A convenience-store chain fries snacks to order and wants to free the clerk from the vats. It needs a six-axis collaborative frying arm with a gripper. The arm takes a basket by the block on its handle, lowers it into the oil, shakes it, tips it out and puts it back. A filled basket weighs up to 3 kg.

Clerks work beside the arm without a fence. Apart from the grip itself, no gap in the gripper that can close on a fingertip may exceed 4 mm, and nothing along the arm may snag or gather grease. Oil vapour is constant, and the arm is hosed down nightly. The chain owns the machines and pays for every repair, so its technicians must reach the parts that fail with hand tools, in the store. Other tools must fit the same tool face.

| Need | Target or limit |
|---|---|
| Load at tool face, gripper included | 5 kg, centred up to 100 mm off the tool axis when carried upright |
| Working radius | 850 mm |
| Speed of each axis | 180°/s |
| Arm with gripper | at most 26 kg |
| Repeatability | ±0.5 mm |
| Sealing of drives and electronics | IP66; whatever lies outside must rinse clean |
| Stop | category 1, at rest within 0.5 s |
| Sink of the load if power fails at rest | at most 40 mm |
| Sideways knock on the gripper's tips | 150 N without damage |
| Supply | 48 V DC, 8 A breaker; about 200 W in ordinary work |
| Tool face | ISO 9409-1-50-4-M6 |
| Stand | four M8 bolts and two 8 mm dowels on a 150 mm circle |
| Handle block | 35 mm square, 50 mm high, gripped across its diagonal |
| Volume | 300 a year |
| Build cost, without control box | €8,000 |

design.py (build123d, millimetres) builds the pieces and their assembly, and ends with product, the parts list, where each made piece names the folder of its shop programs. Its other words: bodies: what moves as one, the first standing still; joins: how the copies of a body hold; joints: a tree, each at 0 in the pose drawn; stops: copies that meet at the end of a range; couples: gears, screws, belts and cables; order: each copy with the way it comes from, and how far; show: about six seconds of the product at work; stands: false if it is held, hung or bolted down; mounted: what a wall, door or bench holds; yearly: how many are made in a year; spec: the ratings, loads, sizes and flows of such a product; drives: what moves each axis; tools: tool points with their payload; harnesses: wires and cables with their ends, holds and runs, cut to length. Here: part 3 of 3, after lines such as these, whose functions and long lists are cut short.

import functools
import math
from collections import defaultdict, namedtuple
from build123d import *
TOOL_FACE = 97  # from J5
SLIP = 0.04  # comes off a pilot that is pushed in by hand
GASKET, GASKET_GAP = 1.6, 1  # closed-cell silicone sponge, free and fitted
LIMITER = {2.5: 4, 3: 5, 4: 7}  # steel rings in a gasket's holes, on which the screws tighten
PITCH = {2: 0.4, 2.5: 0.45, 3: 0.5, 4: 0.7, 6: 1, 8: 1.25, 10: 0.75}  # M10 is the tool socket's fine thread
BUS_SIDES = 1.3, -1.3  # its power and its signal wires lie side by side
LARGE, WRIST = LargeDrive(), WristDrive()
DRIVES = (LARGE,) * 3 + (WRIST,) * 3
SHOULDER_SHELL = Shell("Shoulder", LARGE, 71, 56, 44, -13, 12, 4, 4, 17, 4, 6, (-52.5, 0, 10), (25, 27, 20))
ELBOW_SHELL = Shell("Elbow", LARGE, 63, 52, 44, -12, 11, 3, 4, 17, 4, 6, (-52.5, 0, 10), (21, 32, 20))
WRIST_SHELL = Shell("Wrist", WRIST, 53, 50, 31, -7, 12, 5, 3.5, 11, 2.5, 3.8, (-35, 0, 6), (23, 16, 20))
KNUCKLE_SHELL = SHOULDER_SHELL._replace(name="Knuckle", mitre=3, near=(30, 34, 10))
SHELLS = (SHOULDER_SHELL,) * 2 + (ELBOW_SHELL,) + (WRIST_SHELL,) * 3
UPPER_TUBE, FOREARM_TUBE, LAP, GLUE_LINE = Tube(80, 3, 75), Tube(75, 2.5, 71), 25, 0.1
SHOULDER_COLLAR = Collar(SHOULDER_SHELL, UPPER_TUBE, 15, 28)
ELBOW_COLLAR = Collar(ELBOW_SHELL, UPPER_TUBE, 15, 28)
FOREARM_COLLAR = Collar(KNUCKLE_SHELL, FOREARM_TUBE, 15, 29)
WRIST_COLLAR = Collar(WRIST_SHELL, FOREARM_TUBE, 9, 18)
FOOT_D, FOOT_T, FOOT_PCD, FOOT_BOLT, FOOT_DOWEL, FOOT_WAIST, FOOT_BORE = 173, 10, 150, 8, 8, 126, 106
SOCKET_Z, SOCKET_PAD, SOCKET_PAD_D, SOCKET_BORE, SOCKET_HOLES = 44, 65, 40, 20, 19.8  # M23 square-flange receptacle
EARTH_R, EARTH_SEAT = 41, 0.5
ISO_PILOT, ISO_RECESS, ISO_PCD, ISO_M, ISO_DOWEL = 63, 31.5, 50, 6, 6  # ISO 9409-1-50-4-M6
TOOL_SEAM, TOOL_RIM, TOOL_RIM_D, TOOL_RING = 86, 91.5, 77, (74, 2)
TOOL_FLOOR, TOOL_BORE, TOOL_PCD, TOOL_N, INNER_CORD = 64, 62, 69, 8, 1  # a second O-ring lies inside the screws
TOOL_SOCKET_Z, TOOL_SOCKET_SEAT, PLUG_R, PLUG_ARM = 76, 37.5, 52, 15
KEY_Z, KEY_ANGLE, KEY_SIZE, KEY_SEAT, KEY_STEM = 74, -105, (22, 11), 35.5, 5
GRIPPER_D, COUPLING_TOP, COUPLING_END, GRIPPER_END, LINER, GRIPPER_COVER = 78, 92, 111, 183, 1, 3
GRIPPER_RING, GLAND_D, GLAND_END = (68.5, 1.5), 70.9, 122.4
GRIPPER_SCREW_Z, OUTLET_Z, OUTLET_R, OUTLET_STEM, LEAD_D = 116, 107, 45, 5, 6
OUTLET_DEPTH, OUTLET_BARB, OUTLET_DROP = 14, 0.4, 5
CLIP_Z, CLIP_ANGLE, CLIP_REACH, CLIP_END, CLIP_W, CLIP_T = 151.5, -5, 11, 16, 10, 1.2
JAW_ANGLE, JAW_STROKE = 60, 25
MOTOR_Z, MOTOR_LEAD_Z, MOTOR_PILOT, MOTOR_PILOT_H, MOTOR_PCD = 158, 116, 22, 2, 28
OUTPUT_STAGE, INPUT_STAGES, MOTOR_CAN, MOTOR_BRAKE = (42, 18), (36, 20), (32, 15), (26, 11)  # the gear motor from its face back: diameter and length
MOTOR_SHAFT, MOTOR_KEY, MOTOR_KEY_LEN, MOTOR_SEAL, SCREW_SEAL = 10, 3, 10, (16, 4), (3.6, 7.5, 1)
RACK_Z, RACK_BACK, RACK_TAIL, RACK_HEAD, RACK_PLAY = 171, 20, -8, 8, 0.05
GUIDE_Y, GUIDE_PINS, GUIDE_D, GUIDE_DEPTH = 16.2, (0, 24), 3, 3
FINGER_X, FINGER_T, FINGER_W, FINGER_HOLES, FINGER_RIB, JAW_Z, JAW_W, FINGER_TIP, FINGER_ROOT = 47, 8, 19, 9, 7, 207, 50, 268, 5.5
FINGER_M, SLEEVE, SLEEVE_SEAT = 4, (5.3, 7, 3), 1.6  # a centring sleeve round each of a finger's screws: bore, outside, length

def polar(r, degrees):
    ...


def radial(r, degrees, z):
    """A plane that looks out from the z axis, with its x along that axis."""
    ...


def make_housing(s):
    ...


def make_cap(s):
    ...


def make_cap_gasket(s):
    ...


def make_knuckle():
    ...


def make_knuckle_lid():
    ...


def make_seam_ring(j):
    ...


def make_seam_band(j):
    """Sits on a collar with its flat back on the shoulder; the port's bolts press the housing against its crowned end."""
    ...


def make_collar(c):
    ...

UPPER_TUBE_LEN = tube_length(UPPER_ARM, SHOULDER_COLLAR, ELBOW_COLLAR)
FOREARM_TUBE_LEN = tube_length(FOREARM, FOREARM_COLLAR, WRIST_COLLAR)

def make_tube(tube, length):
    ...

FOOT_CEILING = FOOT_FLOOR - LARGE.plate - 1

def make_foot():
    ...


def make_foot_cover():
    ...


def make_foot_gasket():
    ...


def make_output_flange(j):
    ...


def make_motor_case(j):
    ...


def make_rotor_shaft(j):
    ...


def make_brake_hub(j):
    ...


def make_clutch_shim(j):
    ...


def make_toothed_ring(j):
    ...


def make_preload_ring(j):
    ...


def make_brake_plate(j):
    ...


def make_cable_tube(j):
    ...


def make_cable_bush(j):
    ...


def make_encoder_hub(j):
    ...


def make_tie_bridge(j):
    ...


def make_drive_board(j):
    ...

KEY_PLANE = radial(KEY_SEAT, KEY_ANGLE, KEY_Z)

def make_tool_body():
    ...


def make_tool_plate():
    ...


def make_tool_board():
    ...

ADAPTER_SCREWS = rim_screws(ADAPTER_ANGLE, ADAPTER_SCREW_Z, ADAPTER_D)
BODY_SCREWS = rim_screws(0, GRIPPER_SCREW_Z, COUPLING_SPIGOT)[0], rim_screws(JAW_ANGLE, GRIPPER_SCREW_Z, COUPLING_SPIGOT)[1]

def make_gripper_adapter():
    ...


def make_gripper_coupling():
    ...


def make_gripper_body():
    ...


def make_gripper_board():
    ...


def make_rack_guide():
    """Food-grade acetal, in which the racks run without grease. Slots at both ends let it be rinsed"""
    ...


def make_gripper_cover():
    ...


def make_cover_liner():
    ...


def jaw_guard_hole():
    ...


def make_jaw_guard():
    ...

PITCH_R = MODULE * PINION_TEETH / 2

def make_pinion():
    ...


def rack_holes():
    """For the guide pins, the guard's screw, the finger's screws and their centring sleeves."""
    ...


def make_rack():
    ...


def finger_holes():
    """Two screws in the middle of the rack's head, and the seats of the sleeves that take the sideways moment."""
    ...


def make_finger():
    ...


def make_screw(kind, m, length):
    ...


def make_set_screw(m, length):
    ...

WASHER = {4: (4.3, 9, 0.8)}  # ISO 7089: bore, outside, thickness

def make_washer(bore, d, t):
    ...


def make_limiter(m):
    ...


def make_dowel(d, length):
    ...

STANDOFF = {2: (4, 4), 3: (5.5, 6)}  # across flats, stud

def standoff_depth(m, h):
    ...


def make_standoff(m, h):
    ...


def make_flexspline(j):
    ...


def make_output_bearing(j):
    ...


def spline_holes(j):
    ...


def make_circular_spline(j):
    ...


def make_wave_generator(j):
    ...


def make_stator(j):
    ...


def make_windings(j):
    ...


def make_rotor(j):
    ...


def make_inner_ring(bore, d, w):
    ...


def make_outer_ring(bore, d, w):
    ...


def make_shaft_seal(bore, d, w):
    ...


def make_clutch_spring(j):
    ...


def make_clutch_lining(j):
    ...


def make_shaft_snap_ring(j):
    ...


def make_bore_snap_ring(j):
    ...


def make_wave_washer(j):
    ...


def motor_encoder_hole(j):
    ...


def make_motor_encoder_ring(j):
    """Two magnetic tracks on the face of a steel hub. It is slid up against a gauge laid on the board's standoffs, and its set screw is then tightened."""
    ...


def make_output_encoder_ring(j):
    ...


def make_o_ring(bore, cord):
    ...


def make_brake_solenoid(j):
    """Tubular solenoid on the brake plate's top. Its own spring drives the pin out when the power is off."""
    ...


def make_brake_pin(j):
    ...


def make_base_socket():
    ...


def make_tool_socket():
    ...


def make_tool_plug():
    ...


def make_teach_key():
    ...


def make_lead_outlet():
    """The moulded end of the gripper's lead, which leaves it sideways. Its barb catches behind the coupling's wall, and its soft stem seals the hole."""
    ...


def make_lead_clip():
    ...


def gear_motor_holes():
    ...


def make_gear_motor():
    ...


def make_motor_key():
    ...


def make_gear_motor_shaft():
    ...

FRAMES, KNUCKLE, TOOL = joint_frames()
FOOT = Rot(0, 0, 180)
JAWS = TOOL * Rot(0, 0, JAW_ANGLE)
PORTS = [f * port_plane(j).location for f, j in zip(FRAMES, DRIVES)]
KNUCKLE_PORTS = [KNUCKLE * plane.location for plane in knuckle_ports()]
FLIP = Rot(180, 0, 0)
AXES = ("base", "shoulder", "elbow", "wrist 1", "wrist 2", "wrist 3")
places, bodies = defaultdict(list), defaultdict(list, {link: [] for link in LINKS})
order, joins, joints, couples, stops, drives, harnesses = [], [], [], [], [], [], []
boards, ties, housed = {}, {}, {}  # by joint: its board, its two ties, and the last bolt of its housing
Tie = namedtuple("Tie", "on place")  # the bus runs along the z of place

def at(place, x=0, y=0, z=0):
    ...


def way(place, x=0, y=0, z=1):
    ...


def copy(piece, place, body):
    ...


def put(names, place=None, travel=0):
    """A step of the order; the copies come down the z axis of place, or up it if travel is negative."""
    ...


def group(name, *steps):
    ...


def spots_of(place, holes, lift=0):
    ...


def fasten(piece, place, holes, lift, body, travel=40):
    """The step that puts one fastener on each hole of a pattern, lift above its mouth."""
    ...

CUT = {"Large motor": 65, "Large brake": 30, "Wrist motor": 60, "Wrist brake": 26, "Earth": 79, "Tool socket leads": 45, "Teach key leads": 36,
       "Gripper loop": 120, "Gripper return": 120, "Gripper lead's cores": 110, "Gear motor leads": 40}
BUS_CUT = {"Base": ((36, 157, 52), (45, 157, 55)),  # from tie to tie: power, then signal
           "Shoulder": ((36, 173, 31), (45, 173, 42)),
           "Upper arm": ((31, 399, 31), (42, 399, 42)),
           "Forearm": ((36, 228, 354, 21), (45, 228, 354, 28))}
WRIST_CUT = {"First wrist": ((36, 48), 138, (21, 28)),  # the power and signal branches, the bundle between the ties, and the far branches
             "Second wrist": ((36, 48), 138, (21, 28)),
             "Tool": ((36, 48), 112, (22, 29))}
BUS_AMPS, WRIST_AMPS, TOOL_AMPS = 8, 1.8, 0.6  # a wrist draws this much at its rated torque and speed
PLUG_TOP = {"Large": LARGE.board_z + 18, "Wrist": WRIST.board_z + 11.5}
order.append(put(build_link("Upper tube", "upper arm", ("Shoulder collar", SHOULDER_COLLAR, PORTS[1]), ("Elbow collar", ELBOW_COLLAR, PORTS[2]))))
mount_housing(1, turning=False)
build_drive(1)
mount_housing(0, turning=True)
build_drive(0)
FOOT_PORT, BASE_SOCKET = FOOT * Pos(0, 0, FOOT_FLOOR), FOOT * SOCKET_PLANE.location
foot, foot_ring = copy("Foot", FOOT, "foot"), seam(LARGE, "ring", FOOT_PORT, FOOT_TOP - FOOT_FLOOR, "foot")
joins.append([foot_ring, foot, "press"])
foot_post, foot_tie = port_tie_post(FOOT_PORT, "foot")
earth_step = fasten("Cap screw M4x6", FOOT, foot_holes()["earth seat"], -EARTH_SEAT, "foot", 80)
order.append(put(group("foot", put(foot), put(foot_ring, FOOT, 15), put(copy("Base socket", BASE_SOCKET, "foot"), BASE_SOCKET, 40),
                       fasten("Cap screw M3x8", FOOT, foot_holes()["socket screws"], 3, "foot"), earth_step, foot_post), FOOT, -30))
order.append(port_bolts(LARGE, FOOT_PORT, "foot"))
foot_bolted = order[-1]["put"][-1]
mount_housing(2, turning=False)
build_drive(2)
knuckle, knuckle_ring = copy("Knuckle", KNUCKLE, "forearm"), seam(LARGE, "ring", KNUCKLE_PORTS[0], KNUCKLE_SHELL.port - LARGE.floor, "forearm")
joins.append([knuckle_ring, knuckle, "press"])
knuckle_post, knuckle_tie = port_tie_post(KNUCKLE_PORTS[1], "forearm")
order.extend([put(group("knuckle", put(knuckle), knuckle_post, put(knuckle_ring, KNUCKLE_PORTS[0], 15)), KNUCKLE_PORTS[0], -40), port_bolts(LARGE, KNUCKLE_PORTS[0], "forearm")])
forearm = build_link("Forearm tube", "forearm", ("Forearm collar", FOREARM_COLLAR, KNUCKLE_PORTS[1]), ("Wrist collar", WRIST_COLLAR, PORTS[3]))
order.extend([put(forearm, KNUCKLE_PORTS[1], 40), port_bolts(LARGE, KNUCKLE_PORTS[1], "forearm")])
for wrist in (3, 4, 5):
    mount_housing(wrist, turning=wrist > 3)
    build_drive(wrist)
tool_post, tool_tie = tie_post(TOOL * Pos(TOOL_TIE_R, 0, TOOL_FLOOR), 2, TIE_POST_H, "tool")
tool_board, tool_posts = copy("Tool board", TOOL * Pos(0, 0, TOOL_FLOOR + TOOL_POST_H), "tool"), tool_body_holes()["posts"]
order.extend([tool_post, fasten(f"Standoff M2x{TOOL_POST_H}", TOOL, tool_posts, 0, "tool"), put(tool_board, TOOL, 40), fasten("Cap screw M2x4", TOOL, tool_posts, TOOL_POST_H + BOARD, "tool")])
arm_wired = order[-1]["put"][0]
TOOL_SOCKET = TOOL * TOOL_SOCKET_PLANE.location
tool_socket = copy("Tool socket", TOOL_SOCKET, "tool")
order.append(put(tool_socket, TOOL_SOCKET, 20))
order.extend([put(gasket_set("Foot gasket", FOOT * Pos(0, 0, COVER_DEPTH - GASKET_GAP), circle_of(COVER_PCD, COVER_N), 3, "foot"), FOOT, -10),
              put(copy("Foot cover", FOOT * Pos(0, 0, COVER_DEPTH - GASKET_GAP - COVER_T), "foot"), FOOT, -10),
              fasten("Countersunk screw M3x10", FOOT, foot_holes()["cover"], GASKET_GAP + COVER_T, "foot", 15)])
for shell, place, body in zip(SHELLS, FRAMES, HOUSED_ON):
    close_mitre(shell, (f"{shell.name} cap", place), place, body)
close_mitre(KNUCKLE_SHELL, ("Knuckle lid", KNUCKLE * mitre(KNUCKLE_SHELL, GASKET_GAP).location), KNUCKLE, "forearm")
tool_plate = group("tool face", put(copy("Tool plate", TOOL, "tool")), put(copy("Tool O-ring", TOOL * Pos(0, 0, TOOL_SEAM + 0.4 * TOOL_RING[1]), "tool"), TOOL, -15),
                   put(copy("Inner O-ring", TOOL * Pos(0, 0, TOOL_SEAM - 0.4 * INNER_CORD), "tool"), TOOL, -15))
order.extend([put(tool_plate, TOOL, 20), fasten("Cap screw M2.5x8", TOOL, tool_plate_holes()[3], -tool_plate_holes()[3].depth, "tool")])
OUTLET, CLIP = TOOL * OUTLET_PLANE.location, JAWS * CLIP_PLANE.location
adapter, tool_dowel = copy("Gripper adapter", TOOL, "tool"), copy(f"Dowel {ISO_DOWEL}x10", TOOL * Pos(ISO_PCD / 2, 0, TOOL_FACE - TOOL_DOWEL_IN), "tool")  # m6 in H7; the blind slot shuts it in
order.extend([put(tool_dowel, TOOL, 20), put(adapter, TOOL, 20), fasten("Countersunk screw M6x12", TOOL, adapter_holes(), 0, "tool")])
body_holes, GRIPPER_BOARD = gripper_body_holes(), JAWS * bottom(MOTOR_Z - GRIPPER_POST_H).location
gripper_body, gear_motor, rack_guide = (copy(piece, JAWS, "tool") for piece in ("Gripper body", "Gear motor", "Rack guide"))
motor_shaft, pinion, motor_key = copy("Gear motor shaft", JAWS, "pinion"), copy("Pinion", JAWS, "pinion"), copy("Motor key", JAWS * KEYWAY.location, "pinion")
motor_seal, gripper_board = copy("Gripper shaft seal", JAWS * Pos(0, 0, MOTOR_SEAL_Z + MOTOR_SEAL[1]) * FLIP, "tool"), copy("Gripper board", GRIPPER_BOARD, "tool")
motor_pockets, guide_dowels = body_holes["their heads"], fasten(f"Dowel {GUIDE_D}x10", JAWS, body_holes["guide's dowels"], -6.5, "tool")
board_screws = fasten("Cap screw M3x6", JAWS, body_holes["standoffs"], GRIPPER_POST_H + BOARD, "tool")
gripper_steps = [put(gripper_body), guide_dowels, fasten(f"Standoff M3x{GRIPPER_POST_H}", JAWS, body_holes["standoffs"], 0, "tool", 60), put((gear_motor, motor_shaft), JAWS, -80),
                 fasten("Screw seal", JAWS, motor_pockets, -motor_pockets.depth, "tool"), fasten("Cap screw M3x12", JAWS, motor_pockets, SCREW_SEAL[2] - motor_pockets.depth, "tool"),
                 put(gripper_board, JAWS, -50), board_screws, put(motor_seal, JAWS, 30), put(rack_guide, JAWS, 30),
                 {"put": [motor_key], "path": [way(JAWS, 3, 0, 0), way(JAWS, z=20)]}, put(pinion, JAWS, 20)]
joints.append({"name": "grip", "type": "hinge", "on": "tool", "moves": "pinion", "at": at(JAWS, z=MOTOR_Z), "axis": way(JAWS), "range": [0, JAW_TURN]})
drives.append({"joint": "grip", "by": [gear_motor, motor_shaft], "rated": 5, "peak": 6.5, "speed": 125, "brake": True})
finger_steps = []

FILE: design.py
for jaw, place in (("far jaw", JAWS), ("near jaw", JAWS * Rot(0, 0, 180))):
    rack = copy("Rack", place, jaw)
    pins = [copy(f"Dowel {GUIDE_D}x10", place * Pos(x, GUIDE_Y, RACK_Z - GUIDE_DEPTH), jaw) for x in GUIDE_PINS]
    joins.extend([pin, rack, "press"] for pin in pins)
    on_rack, through = place * Pos(0, 0, GRIPPER_END - RACK_PLAY), finger_holes()[0]
    gripper_steps.append(put(group(f"{jaw} rack", put(rack), put(pins, JAWS, -15), put(copy("Jaw guard", on_rack, jaw), JAWS, 10),
                                   fasten("Countersunk screw M3x8", on_rack, jaw_guard_hole(), 0, jaw, 15)), JAWS, 25))
    finger_steps += [fasten("Centring sleeve", place, rack_holes()[3], -SLEEVE_SEAT, jaw, 10), put(copy("Finger", place, jaw), place * through.plane.location, 30),
                     fasten(f"Button screw M{FINGER_M}x{FINGER_T + RACK_HEAD}", place, through, 0, jaw)]
    joints.append({"name": jaw, "type": "slide", "on": "tool", "moves": jaw, "at": at(place, 0, GUIDE_Y, RACK_Z), "axis": way(place, -1, 0, 0), "range": [0, JAW_STROKE]})
    couples.append({"follows": jaw, "drive": "grip", "ratio": math.radians(PITCH_R), "between": [rack, pinion]})
    stops.extend({"joint": jaw, "at": end, "between": [pin, rack_guide]} for end, pin in zip((JAW_STROKE, 0), pins))
coupling, outlet = copy("Gripper coupling", TOOL, "tool"), copy("Lead outlet", OUTLET, "tool")
lid = group("coupling", put(coupling), put(outlet, OUTLET, 20), put(copy("Gripper O-ring", TOOL * Pos(0, 0, GLAND_END - 0.7 * GRIPPER_RING[1]), "tool"), TOOL, 10))
liners = [copy("Cover liner", JAWS * Pos(0, 0, GRIPPER_END) * Rot(0, 0, turn), "tool") for turn in (0, 180)]
gripper_steps += [put(liners, JAWS, 15), put(copy("Gripper cover", JAWS * Pos(0, 0, GRIPPER_END + LINER), "tool"), JAWS, 15),
                  fasten("Countersunk screw M3x10", JAWS, body_holes["cover screws"], LINER + GRIPPER_COVER, "tool"), put(lid, JAWS, -45),
                  *(fasten("Countersunk screw M3x8", JAWS, hole, 0, "tool", 15) for hole in BODY_SCREWS[0])]
order.append(put(group("gripper", *gripper_steps, *finger_steps), JAWS, 20))
order.extend(fasten("Countersunk screw M3x10", TOOL, hole, 0, "tool", 15) for hole in ADAPTER_SCREWS[0])
tool_plug, lead_clip, clip_thread = copy("Tool plug", TOOL_SOCKET, "tool"), copy("Lead clip", CLIP, "tool"), body_holes["clip"]
order.extend([put(tool_plug, TOOL_SOCKET, 20), put(lead_clip, CLIP, 20), fasten("Washer M4", JAWS, clip_thread, 2 * CLIP_T, "tool", 15),
              fasten("Button screw M4x8", JAWS, clip_thread, 2 * CLIP_T + WASHER[4][2], "tool", 15)])
joins.extend([dowel, gripper_body, "press"] for dowel in guide_dowels["put"])
joins.extend([[outlet, coupling, "snap"], [pinion, motor_shaft, "glue"]])  # the pinion is keyed, and set with retaining compound


# ---------------------------------------------------------------- wiring
# Supply: 48 V DC from the control box at the base socket, behind the box's 8 A thermal breaker, which passes 20 A for seconds.
#   Every plug of the bus, and its power wires as far as J4, bear 8 A, and each board has a fuse of its own. Each wrist board passes the 48 V on through a 5 A fuse,
#   since the wires that twist in the short wrists are finer. The box's brake resistor lies on the arm's side of its contactor.
# Stop, category 1: the box's safety relay feeds 24 V to the lines STOP_A and STOP_B. The stop button on the cell opens both at once, and the contactor 1 s later.
#   When either line falls, each controller brakes its motor to rest, within 0.45 s, and then drops the brake pin.
#   0.7 s after it fell, either line alone, by its own timer and without the controller, turns the bridge off and breaks the solenoid's current.
#   The bridge is also off while its controller does not arm it (reset, watchdog, fault), and on overcurrent.
# Power and signals (CAN, stop lines) run from board to board: J1 and J5 of a drive board face its side port, J2 and J6 its cable tube. All plugs pass the tubes.
# Each drive board makes 12 V, 1 A (gate drivers, brake solenoid on J4), 5 V, 0.25 A (encoder readers, CAN) and 3.3 V (controller); its bridge feeds the motor on J3.
#   A solenoid pulls at 12 V, and is then held at a third of that.
# The tool board ends the CAN bus (J4), gives the tool socket 24 V, 1 A and an RS-485 port of its own (J2), and reads the teach key (J3).
# The gripper board takes 24 V and RS-485 from the lead (J1), and drives the gear motor and its brake and reads its encoder (J2).
def tail(on, by, place, pitch):
    return {"on": on, "by": by, "at": at(place), "out": way(place), "row": way(place, 0, 1, 0), "pitch": pitch}


def bus_plugs(board, refs):
    power, signal = ({"board": board, "ref": ref, "after": arm_wired, "keyed": "port and tube plugs differ in colour, as do their sockets"} for ref in refs)
    return power | {"amps": BUS_AMPS}, signal


def port_way(k):
    """From the side port up to the tie post, and in an arch to the board's two plugs."""
    j, f = DRIVES[k], FRAMES[k]
    arch = tuple(at(f, (x + j.post_r + 4) / 2, y / 2, PLUG_TOP[j.name] + 9) for x, y in j.port_plugs)
    return [at(f, j.floor - j.plate, 0, 0), at(f, j.board_flat + 3.5, 0, j.board_z), ties[k]["port"], arch, bus_plugs(boards[k], ("J1", "J5"))]


def tube_way(k):
    """From the board's two plugs in an arch to the tie on the axis, and down the cable tube, where the wires lie loose and only twist."""
    j, f = DRIVES[k], FRAMES[k]
    arch = tuple(at(f, x / 2, y / 2, j.bridge_z + j.tab_h + 4) for x, y in j.tube_plugs)
    down = [at(f, z=z) if j is WRIST else tuple(at(f, 0, y, z) for y in BUS_SIDES) for z in (j.tube_top, j.spline_z + 6)]
    return [bus_plugs(boards[k], ("J2", "J6")), arch, ties[k]["tube"], *down]


ARM_WIRE, WRIST_WIRE = ("AWG20 PTFE flex", "AWG26 flex"), ("AWG24 PTFE flex", "AWG26 PTFE flex")  # power and signal


def bus_cores(wire, amps):
    power = [(net, f"{wire[0]} {colour}", amps) for net, colour in (("+48V_OUT>+48V" if wire is WRIST_WIRE else "+48V", "red"), ("GND", "black"))]
    signal = [(net, f"{wire[1]} {colour}", 0.1) for net, colour in (("CANH", "yellow"), ("CANL", "green"), ("STOP_A", "orange"), ("STOP_B", "violet"))]
    return ("power", power), ("signal", signal)


def bus_section(name, after, stations, amps):
    """Two harnesses side by side: the power wires, and the twisted signal wires. A station that differs between them is a pair."""
    for n, (kind, cores) in enumerate(bus_cores(ARM_WIRE, amps)):
        a, *between, b = (s[n] if type(s) is tuple else s for s in stations)
        lengths, holds = iter(BUS_CUT[name][n]), {}
        via = ["a", next(lengths)]
        for s in between:
            if isinstance(s, Tie):
                tie = f"tie {len(holds) + 1}"
                holds[tie] = {"tie": s.on, "at": at(s.place, y=BUS_SIDES[n]), "along": way(s.place), "after": arm_wired}
                via += [tie, next(lengths)]
            else:
                via.append(s)
        harnesses.append({"name": f"{name} {kind}", "after": after, "ends": {"a": a, "b": b}, "holds": holds, "runs": [{"via": via + ["b"]} | ({"cover": "twisted"} if n else {})],
                          "wires": [[net, f"a.{pin}", f"b.{pin}", *core] for pin, (net, *core) in enumerate(cores, 1)]})


def wrist_section(name, after, stations, amps):
    """The fine wires beyond the forearm are one harness: a bundle between two ties, with a branch from each tie to either plug."""
    near, near_arch, near_tie, *points, (far_tie, _), far_arch, far = stations
    near_cut, bundle_cut, far_cut = WRIST_CUT[name]
    holds = {f"tie {n}": {"tie": s.on, "at": at(s.place), "along": way(s.place), "after": arm_wired} for n, s in enumerate((near_tie, far_tie), 1)}
    ends, runs, wires = {}, [["tie 1", bundle_cut, *points, "tie 2"]], []
    for n, (kind, cores) in enumerate(bus_cores(WRIST_WIRE, amps)):
        a, b = f"{kind} a", f"{kind} b"
        ends |= {a: near[n], b: far[n]}
        runs += [[a, near_cut[n], near_arch[n], "tie 1"], ["tie 2", far_cut[n], *far_arch[n:n + 1], b]]
        wires += [[net, f"{a}.{pin}", f"{b}.{pin}", *core] for pin, (net, *core) in enumerate(cores, 1)]
    harnesses.append({"name": name, "after": after, "ends": ends, "holds": holds, "runs": [{"via": via, "cover": "twisted"} for via in runs], "wires": wires})


# A section is threaded while the housing at its far end is still empty.
BASE_TAILS = tuple(tail("Base socket-1", "solder", BASE_SOCKET * Pos(x, 0, -14) * FLIP, pitch) for x, pitch in ((0, 4), (-5, 2)))
bus_section("Base", foot_bolted, [*tube_way(0), foot_tie, BASE_TAILS], BUS_AMPS)
bus_section("Shoulder", housed[0], tube_way(1) + port_way(0), BUS_AMPS)
bus_section("Upper arm", housed[1], port_way(1)[::-1] + port_way(2), BUS_AMPS)
bus_section("Forearm", housed[3], [*tube_way(2), at(KNUCKLE, 8, -6, -5), knuckle_tie, at(KNUCKLE_PORTS[1], 8, 8, 10), at(PORTS[3], z=10), *port_way(3)], 3 * WRIST_AMPS + TOOL_AMPS)
wrist_section("First wrist", housed[4], tube_way(3) + port_way(4), 2 * WRIST_AMPS + TOOL_AMPS)
wrist_section("Second wrist", housed[5], tube_way(4) + port_way(5), WRIST_AMPS + TOOL_AMPS)
wrist_section("Tool", arm_wired, [*tube_way(5), tool_tie, (), bus_plugs(tool_board, ("J1", "J4"))], TOOL_AMPS)


def leads(name, after, a, b, points, wires):
    """wires: net, size with colour, and amps, pin by pin."""
    harnesses.append({"name": name, "after": after, "ends": {"a": a, "b": b}, "runs": [["a", CUT[name], *points, "b"]],
                      "wires": [[net, f"a.{n}", f"b.{n}", *wire] for n, (net, *wire) in enumerate(wires, 1)]})


TOOL_CORES = ("TOOL_24V", "brown", 1), ("GND", "blue", 1), ("RS485_A", "white", 0.1), ("RS485_B", "black", 0.1)
TOOL_WIRES = [(net, f"AWG26 PTFE {colour}", amps) for net, colour, amps in TOOL_CORES]
leads("Earth", arm_wired, tail("Base socket-1", "solder", BASE_SOCKET * Pos(5.5, 0, -14) * FLIP, 3),
      {"on": earth_step["put"][0], "by": "ring M4", "at": at(FOOT, EARTH_R, 0, FOOT_CEILING + EARTH_SEAT), "out": way(FOOT, 0, 1, 0), "row": way(FOOT, z=-1)},
      [at(FOOT, 30, 10, SOCKET_Z + 8), at(FOOT, 34, 29, SOCKET_Z + 20)], [("PE", "1 mm2 green-yellow")])
leads("Tool socket leads", tool_socket, tail(tool_socket, "lead", TOOL_SOCKET * Pos(0, 0, -9) * FLIP, 1.5), {"board": tool_board, "ref": "J2", "fitted_in_place": True},
      [at(TOOL, 17, 5, TOOL_SOCKET_Z + 2), at(TOOL, 3, 17, TOOL_SOCKET_Z + 6)], TOOL_WIRES)
leads("Teach key leads", tool_socket, tail("Teach key-1", "lead", TOOL * KEY_PLANE.location * Pos(0, 0, -5) * FLIP, 1.5), {"board": tool_board, "ref": "J3", "fitted_in_place": True},
      [at(TOOL, -2, -16, KEY_Z + 2), at(TOOL, 7, -17, KEY_Z + 7.5)], [("KEY", "AWG26 PTFE white", 0.01), ("GND", "AWG26 PTFE black", 0.01)])
harnesses.append({"name": "Gripper lead",
                  "ends": {"plug": {"on": tool_socket, "drawn": tool_plug, "by": "M8 4", "at": at(TOOL, PLUG_R, 0, TOOL_SOCKET_Z + PLUG_ARM), "out": way(TOOL)},
                           "outlet": {"on": outlet, "by": "mould", "at": at(OUTLET, -OUTLET_DROP, 7, OUTLET_R - GRIPPER_D / 2), "out": way(OUTLET, 0, 1, 0)}},
                  "holds": {"clip": {"by": lead_clip, "at": at(CLIP, z=CLIP_T + LEAD_D / 2), "along": way(CLIP, 0, -1, 0)}},
                  "runs": [["plug", CUT["Gripper loop"], at(TOOL, 62, -3, 114), at(TOOL, 69, 2, 135), at(TOOL, 56, 14, 152), "clip",
                            CUT["Gripper return"], at(TOOL, *polar(45, 95), 145), at(TOOL, *polar(46, 120), 124), at(TOOL, *polar(48, 147), 104), "outlet"]],
                  "cables": [{"kind": "4x0.25 black PUR cable", "d": LEAD_D, "from": "plug", "to": "outlet",
                              "cores": [[net, pin, pin, colour, amps] for pin, (net, colour, amps) in zip("1324", TOOL_CORES)]}]})
leads("Gripper lead's cores", board_screws["put"][0], tail(outlet, "lead", OUTLET * Pos(0, 0, -OUTLET_DEPTH) * FLIP, 1), {"board": gripper_board, "ref": "J1", "fitted_in_place": True},
      [at(JAWS, *polar(21.5, angle), OUTLET_Z + rise) for angle, rise in ((150, 1), (200, 1), (250, 2), (300, 3), (345, 8))], TOOL_WIRES)  # a turn of slack, to plug them with the lid off
leads("Gear motor leads", board_screws["put"][0], tail(gear_motor, "lead", JAWS * radial(MOTOR_CAN[0] / 2, 250, MOTOR_LEAD_Z).location, 1), {"board": gripper_board, "ref": "J2"},
      [at(JAWS, *polar(22, 215), MOTOR_LEAD_Z - 1)],
      [(net, f"AWG26 PTFE {colour}", amps) for net, colour, amps in (("M1", "red", 1), ("M2", "black", 1), ("VM", "orange", 0.1), ("BRAKE", "grey", 0.1),
                                                                     ("GND", "green", 0.02), ("+3V3", "blue", 0.02), ("ENC_A", "yellow", 0.01), ("ENC_B", "white", 0.01))])


# ---------------------------------------------------------------- the list of pieces
WHITE, BLACK = "#f4f4f6 gloss paint", "#161618 anodised"
CASTING, BAR, SHEET, SPONGE = "aluminium A356", "aluminium 6061-T6", "aluminium 5052-H32", "foam"  # castings are heat treated to T6; the foam is closed-cell silicone, food grade
STANDARD = {"Cap screw": "ISO4762", "Button screw": "ISO7380", "Countersunk screw": "ISO10642", "Set screw": "ISO4026", "Washer": "ISO7089", "Dowel": "ISO2338"}
STAINLESS = ("Button screw", "Countersunk screw", "Set screw", "Washer")  # every screw and standoff is set with medium threadlocker
RINSED = ("Dowel 3x10", "Dowel 6x10", "Cap screw M2.5x8", "Cap screw M3x8", "Cap screw M3x12", "Button screw M4x16")  # sizes that also lie outside the seals: A4, the screws A4-80; other cap screws are class 12.9
pieces = {}


def made(material, finish, *names):
    pieces.update({name: {"folder": name.lower().replace(" ", "_"), "material": material, "finish": finish} for name in names})


def bought(name, sold_as, material, finish, grams, *threads):
    pieces[name] = {"bought": sold_as, "material": material, "finish": finish, "grams": grams} | ({"threads": list(threads)} if threads else {})


def o_ring(name, bore, cord):
    pieces[name] = {"bought": f"ORING {bore}x{cord}", "material": "rubber FKM", "finish": "black rubber"}


def thread(male, d, z0, z1, pitch=None):
    return {"male": male, "d": d, "pitch": pitch or PITCH[d], "from": [0, 0, z0], "to": [0, 0, z1]}


def tapped(h):
    return [{"male": False, "d": h.d, "pitch": PITCH[h.d], "from": at(spot), "to": at(spot, z=-h.depth)} for spot in spots_of(Pos(), h)]


made(CASTING, WHITE, "Foot", "Knuckle", *(f"{s.name} {part}" for s in SHELLS for part in ("housing", "cap")))
made(BAR, WHITE, "Upper tube", "Forearm tube", "Shoulder collar", "Elbow collar", "Forearm collar", "Wrist collar", "Knuckle lid", "Tool body")
made(BAR, "aluminium", "Tool plate", "Foot cover")
made("acetal (POM)", "#161618 plastic", "Rack guide", "Cover liner")
made(BAR, BLACK, "Gripper adapter", "Gripper coupling", "Gripper body", "Gripper cover", "Jaw guard")
made(BAR, "#7d8794 anodised", "Finger")
made("stainless steel 303", "steel", "Rack")
made("phosphor bronze", "bronze", "Pinion")
made(SPONGE, "white rubber", "Foot gasket", *(f"{s.name} gasket" for s in (*SHELLS, KNUCKLE_SHELL)))

for size in (LARGE, WRIST):
    n = size.name
    made(BAR, "aluminium", f"{n} motor case", f"{n} brake plate", f"{n} encoder hub")
    made(SHEET, "aluminium", f"{n} tie bridge")
    made("stainless steel 304", "ground steel", f"{n} cable tube")
    made("acetal (POM)", "white plastic", f"{n} cable bush")
    made("aluminium 7075-T6", "aluminium", f"{n} output flange")
    made("alloy steel 42CrMo4", "steel", f"{n} rotor shaft", f"{n} brake hub", f"{n} preload ring")
    pieces[f"{n} brake hub"]["threads"] = [thread(True, size.sleeve_d, size.nut_top, size.nut_top - size.thread_len, size.nut_pitch)]
    pieces[f"{n} preload ring"]["threads"] = [thread(False, size.sleeve_d, size.nut_top, size.nut_z, size.nut_pitch)]
    made("spring steel", "steel", f"{n} toothed ring", f"{n} clutch shim")  # hardened and tempered strip, 50 HRC
    made("rubber FKM", "#3a3a3e rubber", f"{n} seam ring")
    made("rubber FKM", "#626268 rubber", f"{n} seam band")
    made("FR4", "green", f"{n} drive board")
    reducer = f"strain wave reducer, high-torque hat unit {size.gear} with crossed roller bearing, 100 to 1, {size.rated} N m average, {size.peak} N m peak, {size.momentary} N m momentary"
    bought(f"{n} flexspline", reducer, "alloy steel", "bright steel", size.gear_grams[0])
    bought(f"{n} output bearing", reducer, "bearing steel", "grey steel", size.gear_grams[1])
    bought(f"{n} circular spline", reducer, "bearing steel", "bright steel", size.gear_grams[2], *tapped(spline_holes(size)))
    bought(f"{n} wave generator", reducer, "bearing steel", "blackened steel", size.gear_grams[3])
    motor = f"frameless torque motor {size.stator_d} x {size.stack}, bore {size.rotor_bore}, {size.torque} N m, 48 V, 3100 rpm"
    bought(f"{n} stator", motor, "laminated silicon steel", "steel", size.motor_grams[0])
    bought(f"{n} windings", motor, "copper, potted", "copper", size.motor_grams[1])
    bought(f"{n} rotor", motor, "steel ring with neodymium magnets", "nickel", size.motor_grams[2])
    for end, bore, d, w in (("front", size.journal, size.front_d, size.front_w), ("rear", size.journal, size.rear_d, size.rear_w), ("tube", size.tube_d, size.tube_bearing_d, size.tube_bearing_w)):
        for ring, share in (("outer", 0.003), ("inner", 0.0015)):
            bought(f"{n} {end} bearing {ring} ring", f"thin section bearing {bore} x {d} x {w}, radial, sealed, C3", "bearing steel", "ground steel", round(share * w * (d * d - bore * bore), 1))
    bought(f"{n} tube seal", f"rotary shaft seal {size.tube_d} x {size.tube_seal_d} x {size.tube_seal_w}, type G without spring, FKM", "rubber FKM", "brown rubber", round(size.tube_d / 15, 1))
    bought(f"{n} clutch spring", f"wave spring washer for a {size.sleeve_d} mm shaft, {size.waves} waves, {size.clutch_spring_h} fitted, {size.clutch_free} free, {size.clutch_load} N", "spring steel", "steel", round(size.sleeve_d * size.wave_w * size.wave_t / 35, 1))
    bought(f"{n} clutch lining", f"torque limiter friction washer {size.sleeve_d} x {size.lining_d} x {size.lining_t}, dry running, friction 0.35", "phenolic laminate", "brown plastic", round(size.lining_d / 120, 1))
    for seat, series, d in (("shaft", "SW", size.journal), ("bore", "SB", size.front_d)):
        bought(f"{n} {seat} snap ring", f"snap ring {series} {d} without lugs, for a {d} mm {seat}, {size.snap_t} thick", "spring steel", "blackened steel", round(d * size.snap_w * size.snap_t / 43, 1))
    for springy in ("clutch spring", "shaft snap ring", "bore snap ring"):
        pieces[f"{n} {springy}"]["flexible"] = True
    o_ring(f"{n} case O-ring", size.case_ring, size.cord)
    o_ring(f"{n} spline O-ring", size.mesh_d, size.cord)
    bought(f"{n} oil seal", f"rotary shaft seal {size.journal} x {size.seal_d} x {size.seal_w}, type A, FKM", "rubber FKM", "brown rubber", round(size.seal_w ** 2 / 6, 1))
    bought(f"{n} wave washer", f"wave spring washer for a {size.rear_d} mm bearing bore, 0.5 fitted, 1.5 free, 40 N", "spring steel", "steel", 0.4)
    solenoid = f"tubular pull solenoid {size.solenoid_d} x {size.solenoid_h}, 12 V, 3.5 W, stroke {size.stroke}, spring-extended hardened pin"
    bought(f"{n} brake solenoid", solenoid, "steel and copper", "zinc steel", round(size.solenoid_d ** 2 * size.solenoid_h / 200), thread(True, size.nose_m, 0, -size.plate_t - size.plate_spigot))
    bought(f"{n} brake pin", solenoid, "hardened steel", "steel", size.pin_d ** 2 / 4)
    nonius = f"magnetic nonius encoder disc {size.magnet_d} mm, axial, 32 pole pairs on the outer master track and 31 on the inner, {size.pole} mm poles"
    bought(f"{n} motor encoder ring", f"{nonius}, on a tapped steel hub for a {size.journal} mm shaft", "steel with bonded ferrite", "blackened steel", round(size.magnet_d / 2.6, 1),
           *tapped(motor_encoder_hole(size)))
    bought(f"{n} output encoder ring", f"{nonius}, on a steel carrier with bore {size.tube_d}", "steel with bonded ferrite", "blackened steel", round(size.magnet_d / 4.5, 1))
made("FR4", "green", "Tool board", "Gripper board")
bought("Base socket", "M23 square-flange receptacle, 4 power and 4 signal pins, 28 A, IP67, with its flange seal", "brass, nickel plated", "nickel", 55)
bought("Tool socket", "circular connector M8 A, 4 pins, screw-in M10 x 0.75, 30 V, 3 A", "brass, nickel plated", "nickel", 6, thread(True, 10, 0, -9), thread(False, 8, 3, -4, 1))
bought("Tool plug", "moulded cable plug M8 A, 4 pins, angled, 30 V, 3 A", "TPU and brass", "#8a9088 plastic", 7, thread(True, 8, 3, -3.5, 1))
bought("Teach key", "sealed oval push key 22 x 11 with leads, 24 V, 50 mA", "PC", "#9a9aa4 plastic", 2)
bought("Lead outlet", "moulded right-angle strain relief for a 6 mm lead", "TPU", "black plastic", 3)
bought("Lead clip", "nylon P-clip 6 mm, for M4", "PA6", "black plastic", 0.5)
GEAR_MOTOR = "planetary gear motor 42 mm, three stages, flat, 24 V, 0.75 A, 21 rpm, 5 N m, with stainless shaft, encoder and power-off brake"
bought("Gear motor", GEAR_MOTOR, "steel", "zinc steel", 330, *tapped(gear_motor_holes()))
bought("Gear motor shaft", GEAR_MOTOR, "stainless steel 316", "bright steel", 10)
bought("Motor key", f"parallel key DIN6885 A {MOTOR_KEY} x {MOTOR_KEY} x {MOTOR_KEY_LEN}, stainless A4", "stainless steel 316", "steel", 0.66)
bought("Centring sleeve", "centring sleeve for gripper fingers {} x {} x {}, h7, stainless".format(*SLEEVE), "stainless steel 303", "steel", 0.4)
bought("Gripper shaft seal", "rotary shaft seal {} x {} x {}, type A, FKM".format(MOTOR_SHAFT, *MOTOR_SEAL), "rubber FKM", "brown rubber", 1.5)
bought("Screw seal", "bonded seal M3, {} x {} x {}, FKM".format(*SCREW_SEAL), "stainless steel 304", "steel", 0.2)
o_ring("Tool O-ring", *TOOL_RING)
o_ring("Inner O-ring", TOOL_BORE, INNER_CORD)
o_ring("Gripper O-ring", *GRIPPER_RING)
for name in places:
    kind, _, size = name.rpartition(" ")
    if kind in STANDARD:
        pieces[name] = {"bought": f"{STANDARD[kind]} {size}"} | ({"material": "stainless steel 304", "finish": "blackened steel"} if kind in STAINLESS else {})
        if name in RINSED:
            pieces[name] |= {"material": "stainless steel 316", "finish": "steel"}
    elif kind == "Limiter":
        d = LIMITER[float(size[1:])]
        bought(name, f"compression limiter ring for {size}, outside {d}, {GASKET_GAP} high", "stainless steel 304", "steel", round(d * d / 350, 2))
    elif kind == "Standoff":
        m, h = (int(v) for v in size[1:].split("x"))
        flats, stud = STANDOFF[m]
        bought(name, f"male-female hexagon standoff M{m} x {h} + {stud}, {flats} across flats, brass", "brass", "brass", round(flats ** 2 * h / 140, 1), thread(True, m, -1.5 * PITCH[m], -stud), thread(False, m, h, h - standoff_depth(m, h)))


def copies(name, piece):
    return [place * piece for place in places[name]]


if __name__ == "__main__":
    assembly = Compound(children=[
        *copies("Foot", make_foot()),  # Foot
        *copies("Knuckle", make_knuckle()),  # Knuckle
        *copies("Shoulder housing", make_housing(SHOULDER_SHELL)),  # Shoulder housing
        *copies("Shoulder cap", make_cap(SHOULDER_SHELL)),  # Shoulder cap
        *copies("Elbow housing", make_housing(ELBOW_SHELL)),  # Elbow housing
        *copies("Elbow cap", make_cap(ELBOW_SHELL)),  # Elbow cap
        *copies("Wrist housing", make_housing(WRIST_SHELL)),  # Wrist housing
        *copies("Wrist cap", make_cap(WRIST_SHELL)),  # Wrist cap
        *copies("Upper tube", make_tube(UPPER_TUBE, UPPER_TUBE_LEN)),  # Upper tube
        *copies("Forearm tube", make_tube(FOREARM_TUBE, FOREARM_TUBE_LEN)),  # Forearm tube
        *copies("Shoulder collar", make_collar(SHOULDER_COLLAR)),  # Shoulder collar
        *copies("Elbow collar", make_collar(ELBOW_COLLAR)),  # Elbow collar
        *copies("Forearm collar", make_collar(FOREARM_COLLAR)),  # Forearm collar
        *copies("Wrist collar", make_collar(WRIST_COLLAR)),  # Wrist collar
        *copies("Knuckle lid", make_knuckle_lid()),  # Knuckle lid
        *copies("Tool body", make_tool_body()),  # Tool body
        *copies("Tool plate", make_tool_plate()),  # Tool plate
        *copies("Foot cover", make_foot_cover()),  # Foot cover
        *copies("Gripper adapter", make_gripper_adapter()),  # Gripper adapter
        *copies("Gripper coupling", make_gripper_coupling()),  # Gripper coupling
        *copies("Gripper body", make_gripper_body()),  # Gripper body
        *copies("Gripper cover", make_gripper_cover()),  # Gripper cover
        *copies("Rack guide", make_rack_guide()),  # Rack guide
        *copies("Cover liner", make_cover_liner()),  # Cover liner
        *copies("Jaw guard", make_jaw_guard()),  # Jaw guard
        *copies("Finger", make_finger()),  # Finger
        *copies("Rack", make_rack()),  # Rack
        *copies("Pinion", make_pinion()),  # Pinion
        *copies("Foot gasket", make_foot_gasket()),  # Foot gasket
        *copies("Shoulder gasket", make_cap_gasket(SHOULDER_SHELL)),  # Shoulder gasket
        *copies("Elbow gasket", make_cap_gasket(ELBOW_SHELL)),  # Elbow gasket
        *copies("Wrist gasket", make_cap_gasket(WRIST_SHELL)),  # Wrist gasket
        *copies("Knuckle gasket", make_cap_gasket(KNUCKLE_SHELL)),  # Knuckle gasket
        *copies("Large motor case", make_motor_case(LARGE)),  # Large motor case
        *copies("Large brake plate", make_brake_plate(LARGE)),  # Large brake plate
        *copies("Large cable tube", make_cable_tube(LARGE)),  # Large cable tube
        *copies("Large encoder hub", make_encoder_hub(LARGE)),  # Large encoder hub
        *copies("Large cable bush", make_cable_bush(LARGE)),  # Large cable bush
        *copies("Large tie bridge", make_tie_bridge(LARGE)),  # Large tie bridge
        *copies("Large output flange", make_output_flange(LARGE)),  # Large output flange
        *copies("Large rotor shaft", make_rotor_shaft(LARGE)),  # Large rotor shaft
        *copies("Large brake hub", make_brake_hub(LARGE)),  # Large brake hub
        *copies("Large toothed ring", make_toothed_ring(LARGE)),  # Large toothed ring
        *copies("Large preload ring", make_preload_ring(LARGE)),  # Large preload ring
        *copies("Large seam ring", make_seam_ring(LARGE)),  # Large seam ring
        *copies("Large seam band", make_seam_band(LARGE)),  # Large seam band
        *copies("Large drive board", make_drive_board(LARGE)),  # Large drive board
        *copies("Large flexspline", make_flexspline(LARGE)),  # Large flexspline
        *copies("Large output bearing", make_output_bearing(LARGE)),  # Large output bearing
        *copies("Large circular spline", make_circular_spline(LARGE)),  # Large circular spline
        *copies("Large wave generator", make_wave_generator(LARGE)),  # Large wave generator
        *copies("Large stator", make_stator(LARGE)),  # Large stator
        *copies("Large windings", make_windings(LARGE)),  # Large windings
        *copies("Large rotor", make_rotor(LARGE)),  # Large rotor
        *copies("Large front bearing outer ring", make_outer_ring(LARGE.journal, LARGE.front_d, LARGE.front_w)),  # Large front bearing outer ring
        *copies("Large front bearing inner ring", make_inner_ring(LARGE.journal, LARGE.front_d, LARGE.front_w)),  # Large front bearing inner ring
        *copies("Large rear bearing outer ring", make_outer_ring(LARGE.journal, LARGE.rear_d, LARGE.rear_w)),  # Large rear bearing outer ring
        *copies("Large rear bearing inner ring", make_inner_ring(LARGE.journal, LARGE.rear_d, LARGE.rear_w)),  # Large rear bearing inner ring
        *copies("Large tube bearing outer ring", make_outer_ring(LARGE.tube_d, LARGE.tube_bearing_d, LARGE.tube_bearing_w)),  # Large tube bearing outer ring
        *copies("Large tube bearing inner ring", make_inner_ring(LARGE.tube_d, LARGE.tube_bearing_d, LARGE.tube_bearing_w)),  # Large tube bearing inner ring
        *copies("Large tube seal", make_shaft_seal(LARGE.tube_d, LARGE.tube_seal_d, LARGE.tube_seal_w)),  # Large tube seal
        *copies("Large oil seal", make_shaft_seal(LARGE.journal, LARGE.seal_d, LARGE.seal_w)),  # Large oil seal
        *copies("Large wave washer", make_wave_washer(LARGE)),  # Large wave washer
        *copies("Large clutch spring", make_clutch_spring(LARGE)),  # Large clutch spring
        *copies("Large clutch shim", make_clutch_shim(LARGE)),  # Large clutch shim
        *copies("Large clutch lining", make_clutch_lining(LARGE)),  # Large clutch lining
        *copies("Large shaft snap ring", make_shaft_snap_ring(LARGE)),  # Large shaft snap ring
        *copies("Large bore snap ring", make_bore_snap_ring(LARGE)),  # Large bore snap ring
        *copies("Large case O-ring", make_o_ring(LARGE.case_ring, LARGE.cord)),  # Large case O-ring
        *copies("Large spline O-ring", make_o_ring(LARGE.mesh_d, LARGE.cord)),  # Large spline O-ring
        *copies("Large brake solenoid", make_brake_solenoid(LARGE)),  # Large brake solenoid
        *copies("Large brake pin", make_brake_pin(LARGE)),  # Large brake pin
        *copies("Large motor encoder ring", make_motor_encoder_ring(LARGE)),  # Large motor encoder ring
        *copies("Large output encoder ring", make_output_encoder_ring(LARGE)),  # Large output encoder ring
        *copies("Wrist motor case", make_motor_case(WRIST)),  # Wrist motor case
        *copies("Wrist brake plate", make_brake_plate(WRIST)),  # Wrist brake plate
        *copies("Wrist cable tube", make_cable_tube(WRIST)),  # Wrist cable tube
        *copies("Wrist encoder hub", make_encoder_hub(WRIST)),  # Wrist encoder hub
        *copies("Wrist cable bush", make_cable_bush(WRIST)),  # Wrist cable bush
        *copies("Wrist tie bridge", make_tie_bridge(WRIST)),  # Wrist tie bridge
        *copies("Wrist output flange", make_output_flange(WRIST)),  # Wrist output flange
        *copies("Wrist rotor shaft", make_rotor_shaft(WRIST)),  # Wrist rotor shaft
        *copies("Wrist brake hub", make_brake_hub(WRIST)),  # Wrist brake hub
        *copies("Wrist toothed ring", make_toothed_ring(WRIST)),  # Wrist toothed ring
        *copies("Wrist preload ring", make_preload_ring(WRIST)),  # Wrist preload ring
        *copies("Wrist seam ring", make_seam_ring(WRIST)),  # Wrist seam ring
        *copies("Wrist seam band", make_seam_band(WRIST)),  # Wrist seam band
        *copies("Wrist drive board", make_drive_board(WRIST)),  # Wrist drive board
        *copies("Wrist flexspline", make_flexspline(WRIST)),  # Wrist flexspline
        *copies("Wrist output bearing", make_output_bearing(WRIST)),  # Wrist output bearing
        *copies("Wrist circular spline", make_circular_spline(WRIST)),  # Wrist circular spline
        *copies("Wrist wave generator", make_wave_generator(WRIST)),  # Wrist wave generator
        *copies("Wrist stator", make_stator(WRIST)),  # Wrist stator
        *copies("Wrist windings", make_windings(WRIST)),  # Wrist windings
        *copies("Wrist rotor", make_rotor(WRIST)),  # Wrist rotor
        *copies("Wrist front bearing outer ring", make_outer_ring(WRIST.journal, WRIST.front_d, WRIST.front_w)),  # Wrist front bearing outer ring
        *copies("Wrist front bearing inner ring", make_inner_ring(WRIST.journal, WRIST.front_d, WRIST.front_w)),  # Wrist front bearing inner ring
        *copies("Wrist rear bearing outer ring", make_outer_ring(WRIST.journal, WRIST.rear_d, WRIST.rear_w)),  # Wrist rear bearing outer ring
        *copies("Wrist rear bearing inner ring", make_inner_ring(WRIST.journal, WRIST.rear_d, WRIST.rear_w)),  # Wrist rear bearing inner ring
        *copies("Wrist tube bearing outer ring", make_outer_ring(WRIST.tube_d, WRIST.tube_bearing_d, WRIST.tube_bearing_w)),  # Wrist tube bearing outer ring
        *copies("Wrist tube bearing inner ring", make_inner_ring(WRIST.tube_d, WRIST.tube_bearing_d, WRIST.tube_bearing_w)),  # Wrist tube bearing inner ring
        *copies("Wrist tube seal", make_shaft_seal(WRIST.tube_d, WRIST.tube_seal_d, WRIST.tube_seal_w)),  # Wrist tube seal
        *copies("Wrist oil seal", make_shaft_seal(WRIST.journal, WRIST.seal_d, WRIST.seal_w)),  # Wrist oil seal
        *copies("Wrist wave washer", make_wave_washer(WRIST)),  # Wrist wave washer
        *copies("Wrist clutch spring", make_clutch_spring(WRIST)),  # Wrist clutch spring
        *copies("Wrist clutch shim", make_clutch_shim(WRIST)),  # Wrist clutch shim
        *copies("Wrist clutch lining", make_clutch_lining(WRIST)),  # Wrist clutch lining
        *copies("Wrist shaft snap ring", make_shaft_snap_ring(WRIST)),  # Wrist shaft snap ring
        *copies("Wrist bore snap ring", make_bore_snap_ring(WRIST)),  # Wrist bore snap ring
        *copies("Wrist case O-ring", make_o_ring(WRIST.case_ring, WRIST.cord)),  # Wrist case O-ring
        *copies("Wrist spline O-ring", make_o_ring(WRIST.mesh_d, WRIST.cord)),  # Wrist spline O-ring
        *copies("Wrist brake solenoid", make_brake_solenoid(WRIST)),  # Wrist brake solenoid
        *copies("Wrist brake pin", make_brake_pin(WRIST)),  # Wrist brake pin
        *copies("Wrist motor encoder ring", make_motor_encoder_ring(WRIST)),  # Wrist motor encoder ring
        *copies("Wrist output encoder ring", make_output_encoder_ring(WRIST)),  # Wrist output encoder ring
        *copies("Tool board", make_tool_board()),  # Tool board
        *copies("Gripper board", make_gripper_board()),  # Gripper board
        *copies("Base socket", make_base_socket()),  # Base socket
        *copies("Tool socket", make_tool_socket()),  # Tool socket
        *copies("Tool plug", make_tool_plug()),  # Tool plug
        *copies("Teach key", make_teach_key()),  # Teach key
        *copies("Lead outlet", make_lead_outlet()),  # Lead outlet
        *copies("Lead clip", make_lead_clip()),  # Lead clip
        *copies("Gear motor", make_gear_motor()),  # Gear motor
        *copies("Gear motor shaft", make_gear_motor_shaft()),  # Gear motor shaft
        *copies("Motor key", make_motor_key()),  # Motor key
        *copies("Centring sleeve", make_washer(*SLEEVE)),  # Centring sleeve
        *copies("Gripper shaft seal", make_shaft_seal(MOTOR_SHAFT - SLIP, *MOTOR_SEAL)),  # Gripper shaft seal
        *copies("Screw seal", make_washer(*SCREW_SEAL)),  # Screw seal
        *copies("Gripper O-ring", make_o_ring(*GRIPPER_RING)),  # Gripper O-ring
        *copies("Tool O-ring", make_o_ring(*TOOL_RING)),  # Tool O-ring
        *copies("Inner O-ring", make_o_ring(TOOL_BORE, INNER_CORD)),  # Inner O-ring
        *copies("Dowel 5x12", make_dowel(5, 12)),  # Dowel 5x12
        *copies("Cap screw M6x16", make_screw("Cap", 6, 16)),  # Cap screw M6x16
        *copies("Cap screw M4x12", make_screw("Cap", 4, 12)),  # Cap screw M4x12
        *copies("Set screw M2x3", make_set_screw(2, 3)),  # Set screw M2x3
        *copies("Set screw M2.5x4", make_set_screw(2.5, 4)),  # Set screw M2.5x4
        *copies("Cap screw M3x10", make_screw("Cap", 3, 10)),  # Cap screw M3x10
        *copies("Standoff M3x8", make_standoff(3, 8)),  # Standoff M3x8
        *copies("Cap screw M3x8", make_screw("Cap", 3, 8)),  # Cap screw M3x8
        *copies("Cap screw M3x6", make_screw("Cap", 3, 6)),  # Cap screw M3x6
        *copies("Cap screw M3x20", make_screw("Cap", 3, 20)),  # Cap screw M3x20
        *copies("Cap screw M4x30", make_screw("Cap", 4, 30)),  # Cap screw M4x30
        *copies("Standoff M3x15", make_standoff(3, 15)),  # Standoff M3x15
        *copies("Standoff M3x20", make_standoff(3, 20)),  # Standoff M3x20
        *copies("Cap screw M4x6", make_screw("Cap", 4, 6)),  # Cap screw M4x6
        *copies("Dowel 3x10", make_dowel(3, 10)),  # Dowel 3x10
        *copies("Cap screw M2x6", make_screw("Cap", 2, 6)),  # Cap screw M2x6
        *copies("Cap screw M2x8", make_screw("Cap", 2, 8)),  # Cap screw M2x8
        *copies("Cap screw M2x16", make_screw("Cap", 2, 16)),  # Cap screw M2x16
        *copies("Standoff M2x10", make_standoff(2, 10)),  # Standoff M2x10
        *copies("Standoff M2x15", make_standoff(2, 15)),  # Standoff M2x15
        *copies("Cap screw M2x5", make_screw("Cap", 2, 5)),  # Cap screw M2x5
        *copies("Cap screw M3x25", make_screw("Cap", 3, 25)),  # Cap screw M3x25
        *copies("Standoff M2x5", make_standoff(2, 5)),  # Standoff M2x5
        *copies("Cap screw M2x4", make_screw("Cap", 2, 4)),  # Cap screw M2x4
        *copies("Limiter M3", make_limiter(3)),  # Limiter M3
        *copies("Countersunk screw M3x10", make_screw("Countersunk", 3, 10)),  # Countersunk screw M3x10
        *copies("Limiter M4", make_limiter(4)),  # Limiter M4
        *copies("Button screw M4x10", make_screw("Button", 4, 10)),  # Button screw M4x10
        *copies("Button screw M4x20", make_screw("Button", 4, 20)),  # Button screw M4x20
        *copies("Limiter M2.5", make_limiter(2.5)),  # Limiter M2.5
        *copies("Button screw M2.5x6", make_screw("Button", 2.5, 6)),  # Button screw M2.5x6
        *copies("Button screw M2.5x20", make_screw("Button", 2.5, 20)),  # Button screw M2.5x20
        *copies("Cap screw M2.5x8", make_screw("Cap", 2.5, 8)),  # Cap screw M2.5x8
        *copies("Dowel 6x10", make_dowel(6, 10)),  # Dowel 6x10
        *copies("Countersunk screw M6x12", make_screw("Countersunk", 6, 12)),  # Countersunk screw M6x12
        *copies("Cap screw M3x12", make_screw("Cap", 3, 12)),  # Cap screw M3x12
        *copies("Button screw M4x16", make_screw("Button", 4, 16)),  # Button screw M4x16
        *copies("Countersunk screw M3x8", make_screw("Countersunk", 3, 8)),  # Countersunk screw M3x8
        *copies("Washer M4", make_washer(*WASHER[4])),  # Washer M4
        *copies("Button screw M4x8", make_screw("Button", 4, 8)),  # Button screw M4x8
    ])

product = {
    "name": "Frying cobot arm",
    "yearly": 300,
    "pieces": pieces,
    "bodies": bodies,
    "joins": joins,
    "joints": sorted(joints, key=lambda joint: list(bodies).index(joint["on"])),
    "couples": couples,
    "stops": stops,
    "drives": drives,
    "tools": [{"on": "Tool plate-1", "at": at(TOOL, z=TOOL_FACE), "payload_kg": 5}],
    "harnesses": harnesses,
    "order": order,
    "stands": False,
    "mounted": [foot],  # four M8 bolts and two dowels hold it on the fryer's stand
    "show": [
        {"move": {"base": -20, "shoulder": 12, "elbow": 10, "wrist 1": -24, "wrist 2": -13, "wrist 3": 30}, "seconds": 1.2},
        {"move": {"grip": 103}, "seconds": 0.9},
        {"move": {"shoulder": 0, "elbow": -12, "wrist 1": 10}, "seconds": 0.8},
        {"move": {"base": 65, "wrist 3": -55}, "seconds": 1.2},
        {"move": {"shoulder": 38, "elbow": -22, "wrist 1": -18}, "seconds": 0.9},
        {"move": {"elbow": -28, "wrist 1": -6}, "seconds": 0.25},
        {"move": {"elbow": -22, "wrist 1": -18}, "seconds": 0.25},
        {"move": {"base": 30, "shoulder": 8, "elbow": -25, "wrist 1": 15, "wrist 2": 55}, "seconds": 1.1},
        {"move": dict.fromkeys((*AXES, "grip"), 0), "seconds": 1.1},
    ],
    "spec": {"grams": 23100, "volts": 48, "watts": 200,  # 22 kg of arm and an estimated 1.1 kg of gripper
             "ip": 66,  # of the arm, and of the gripper's motor and board; the jaws' guide lies outside the seals, and is rinsed through
             "mates": [["Tool plate-1", f"PCD {ISO_PCD}"], [foot, f"PCD {FOOT_PCD}"]]},
}
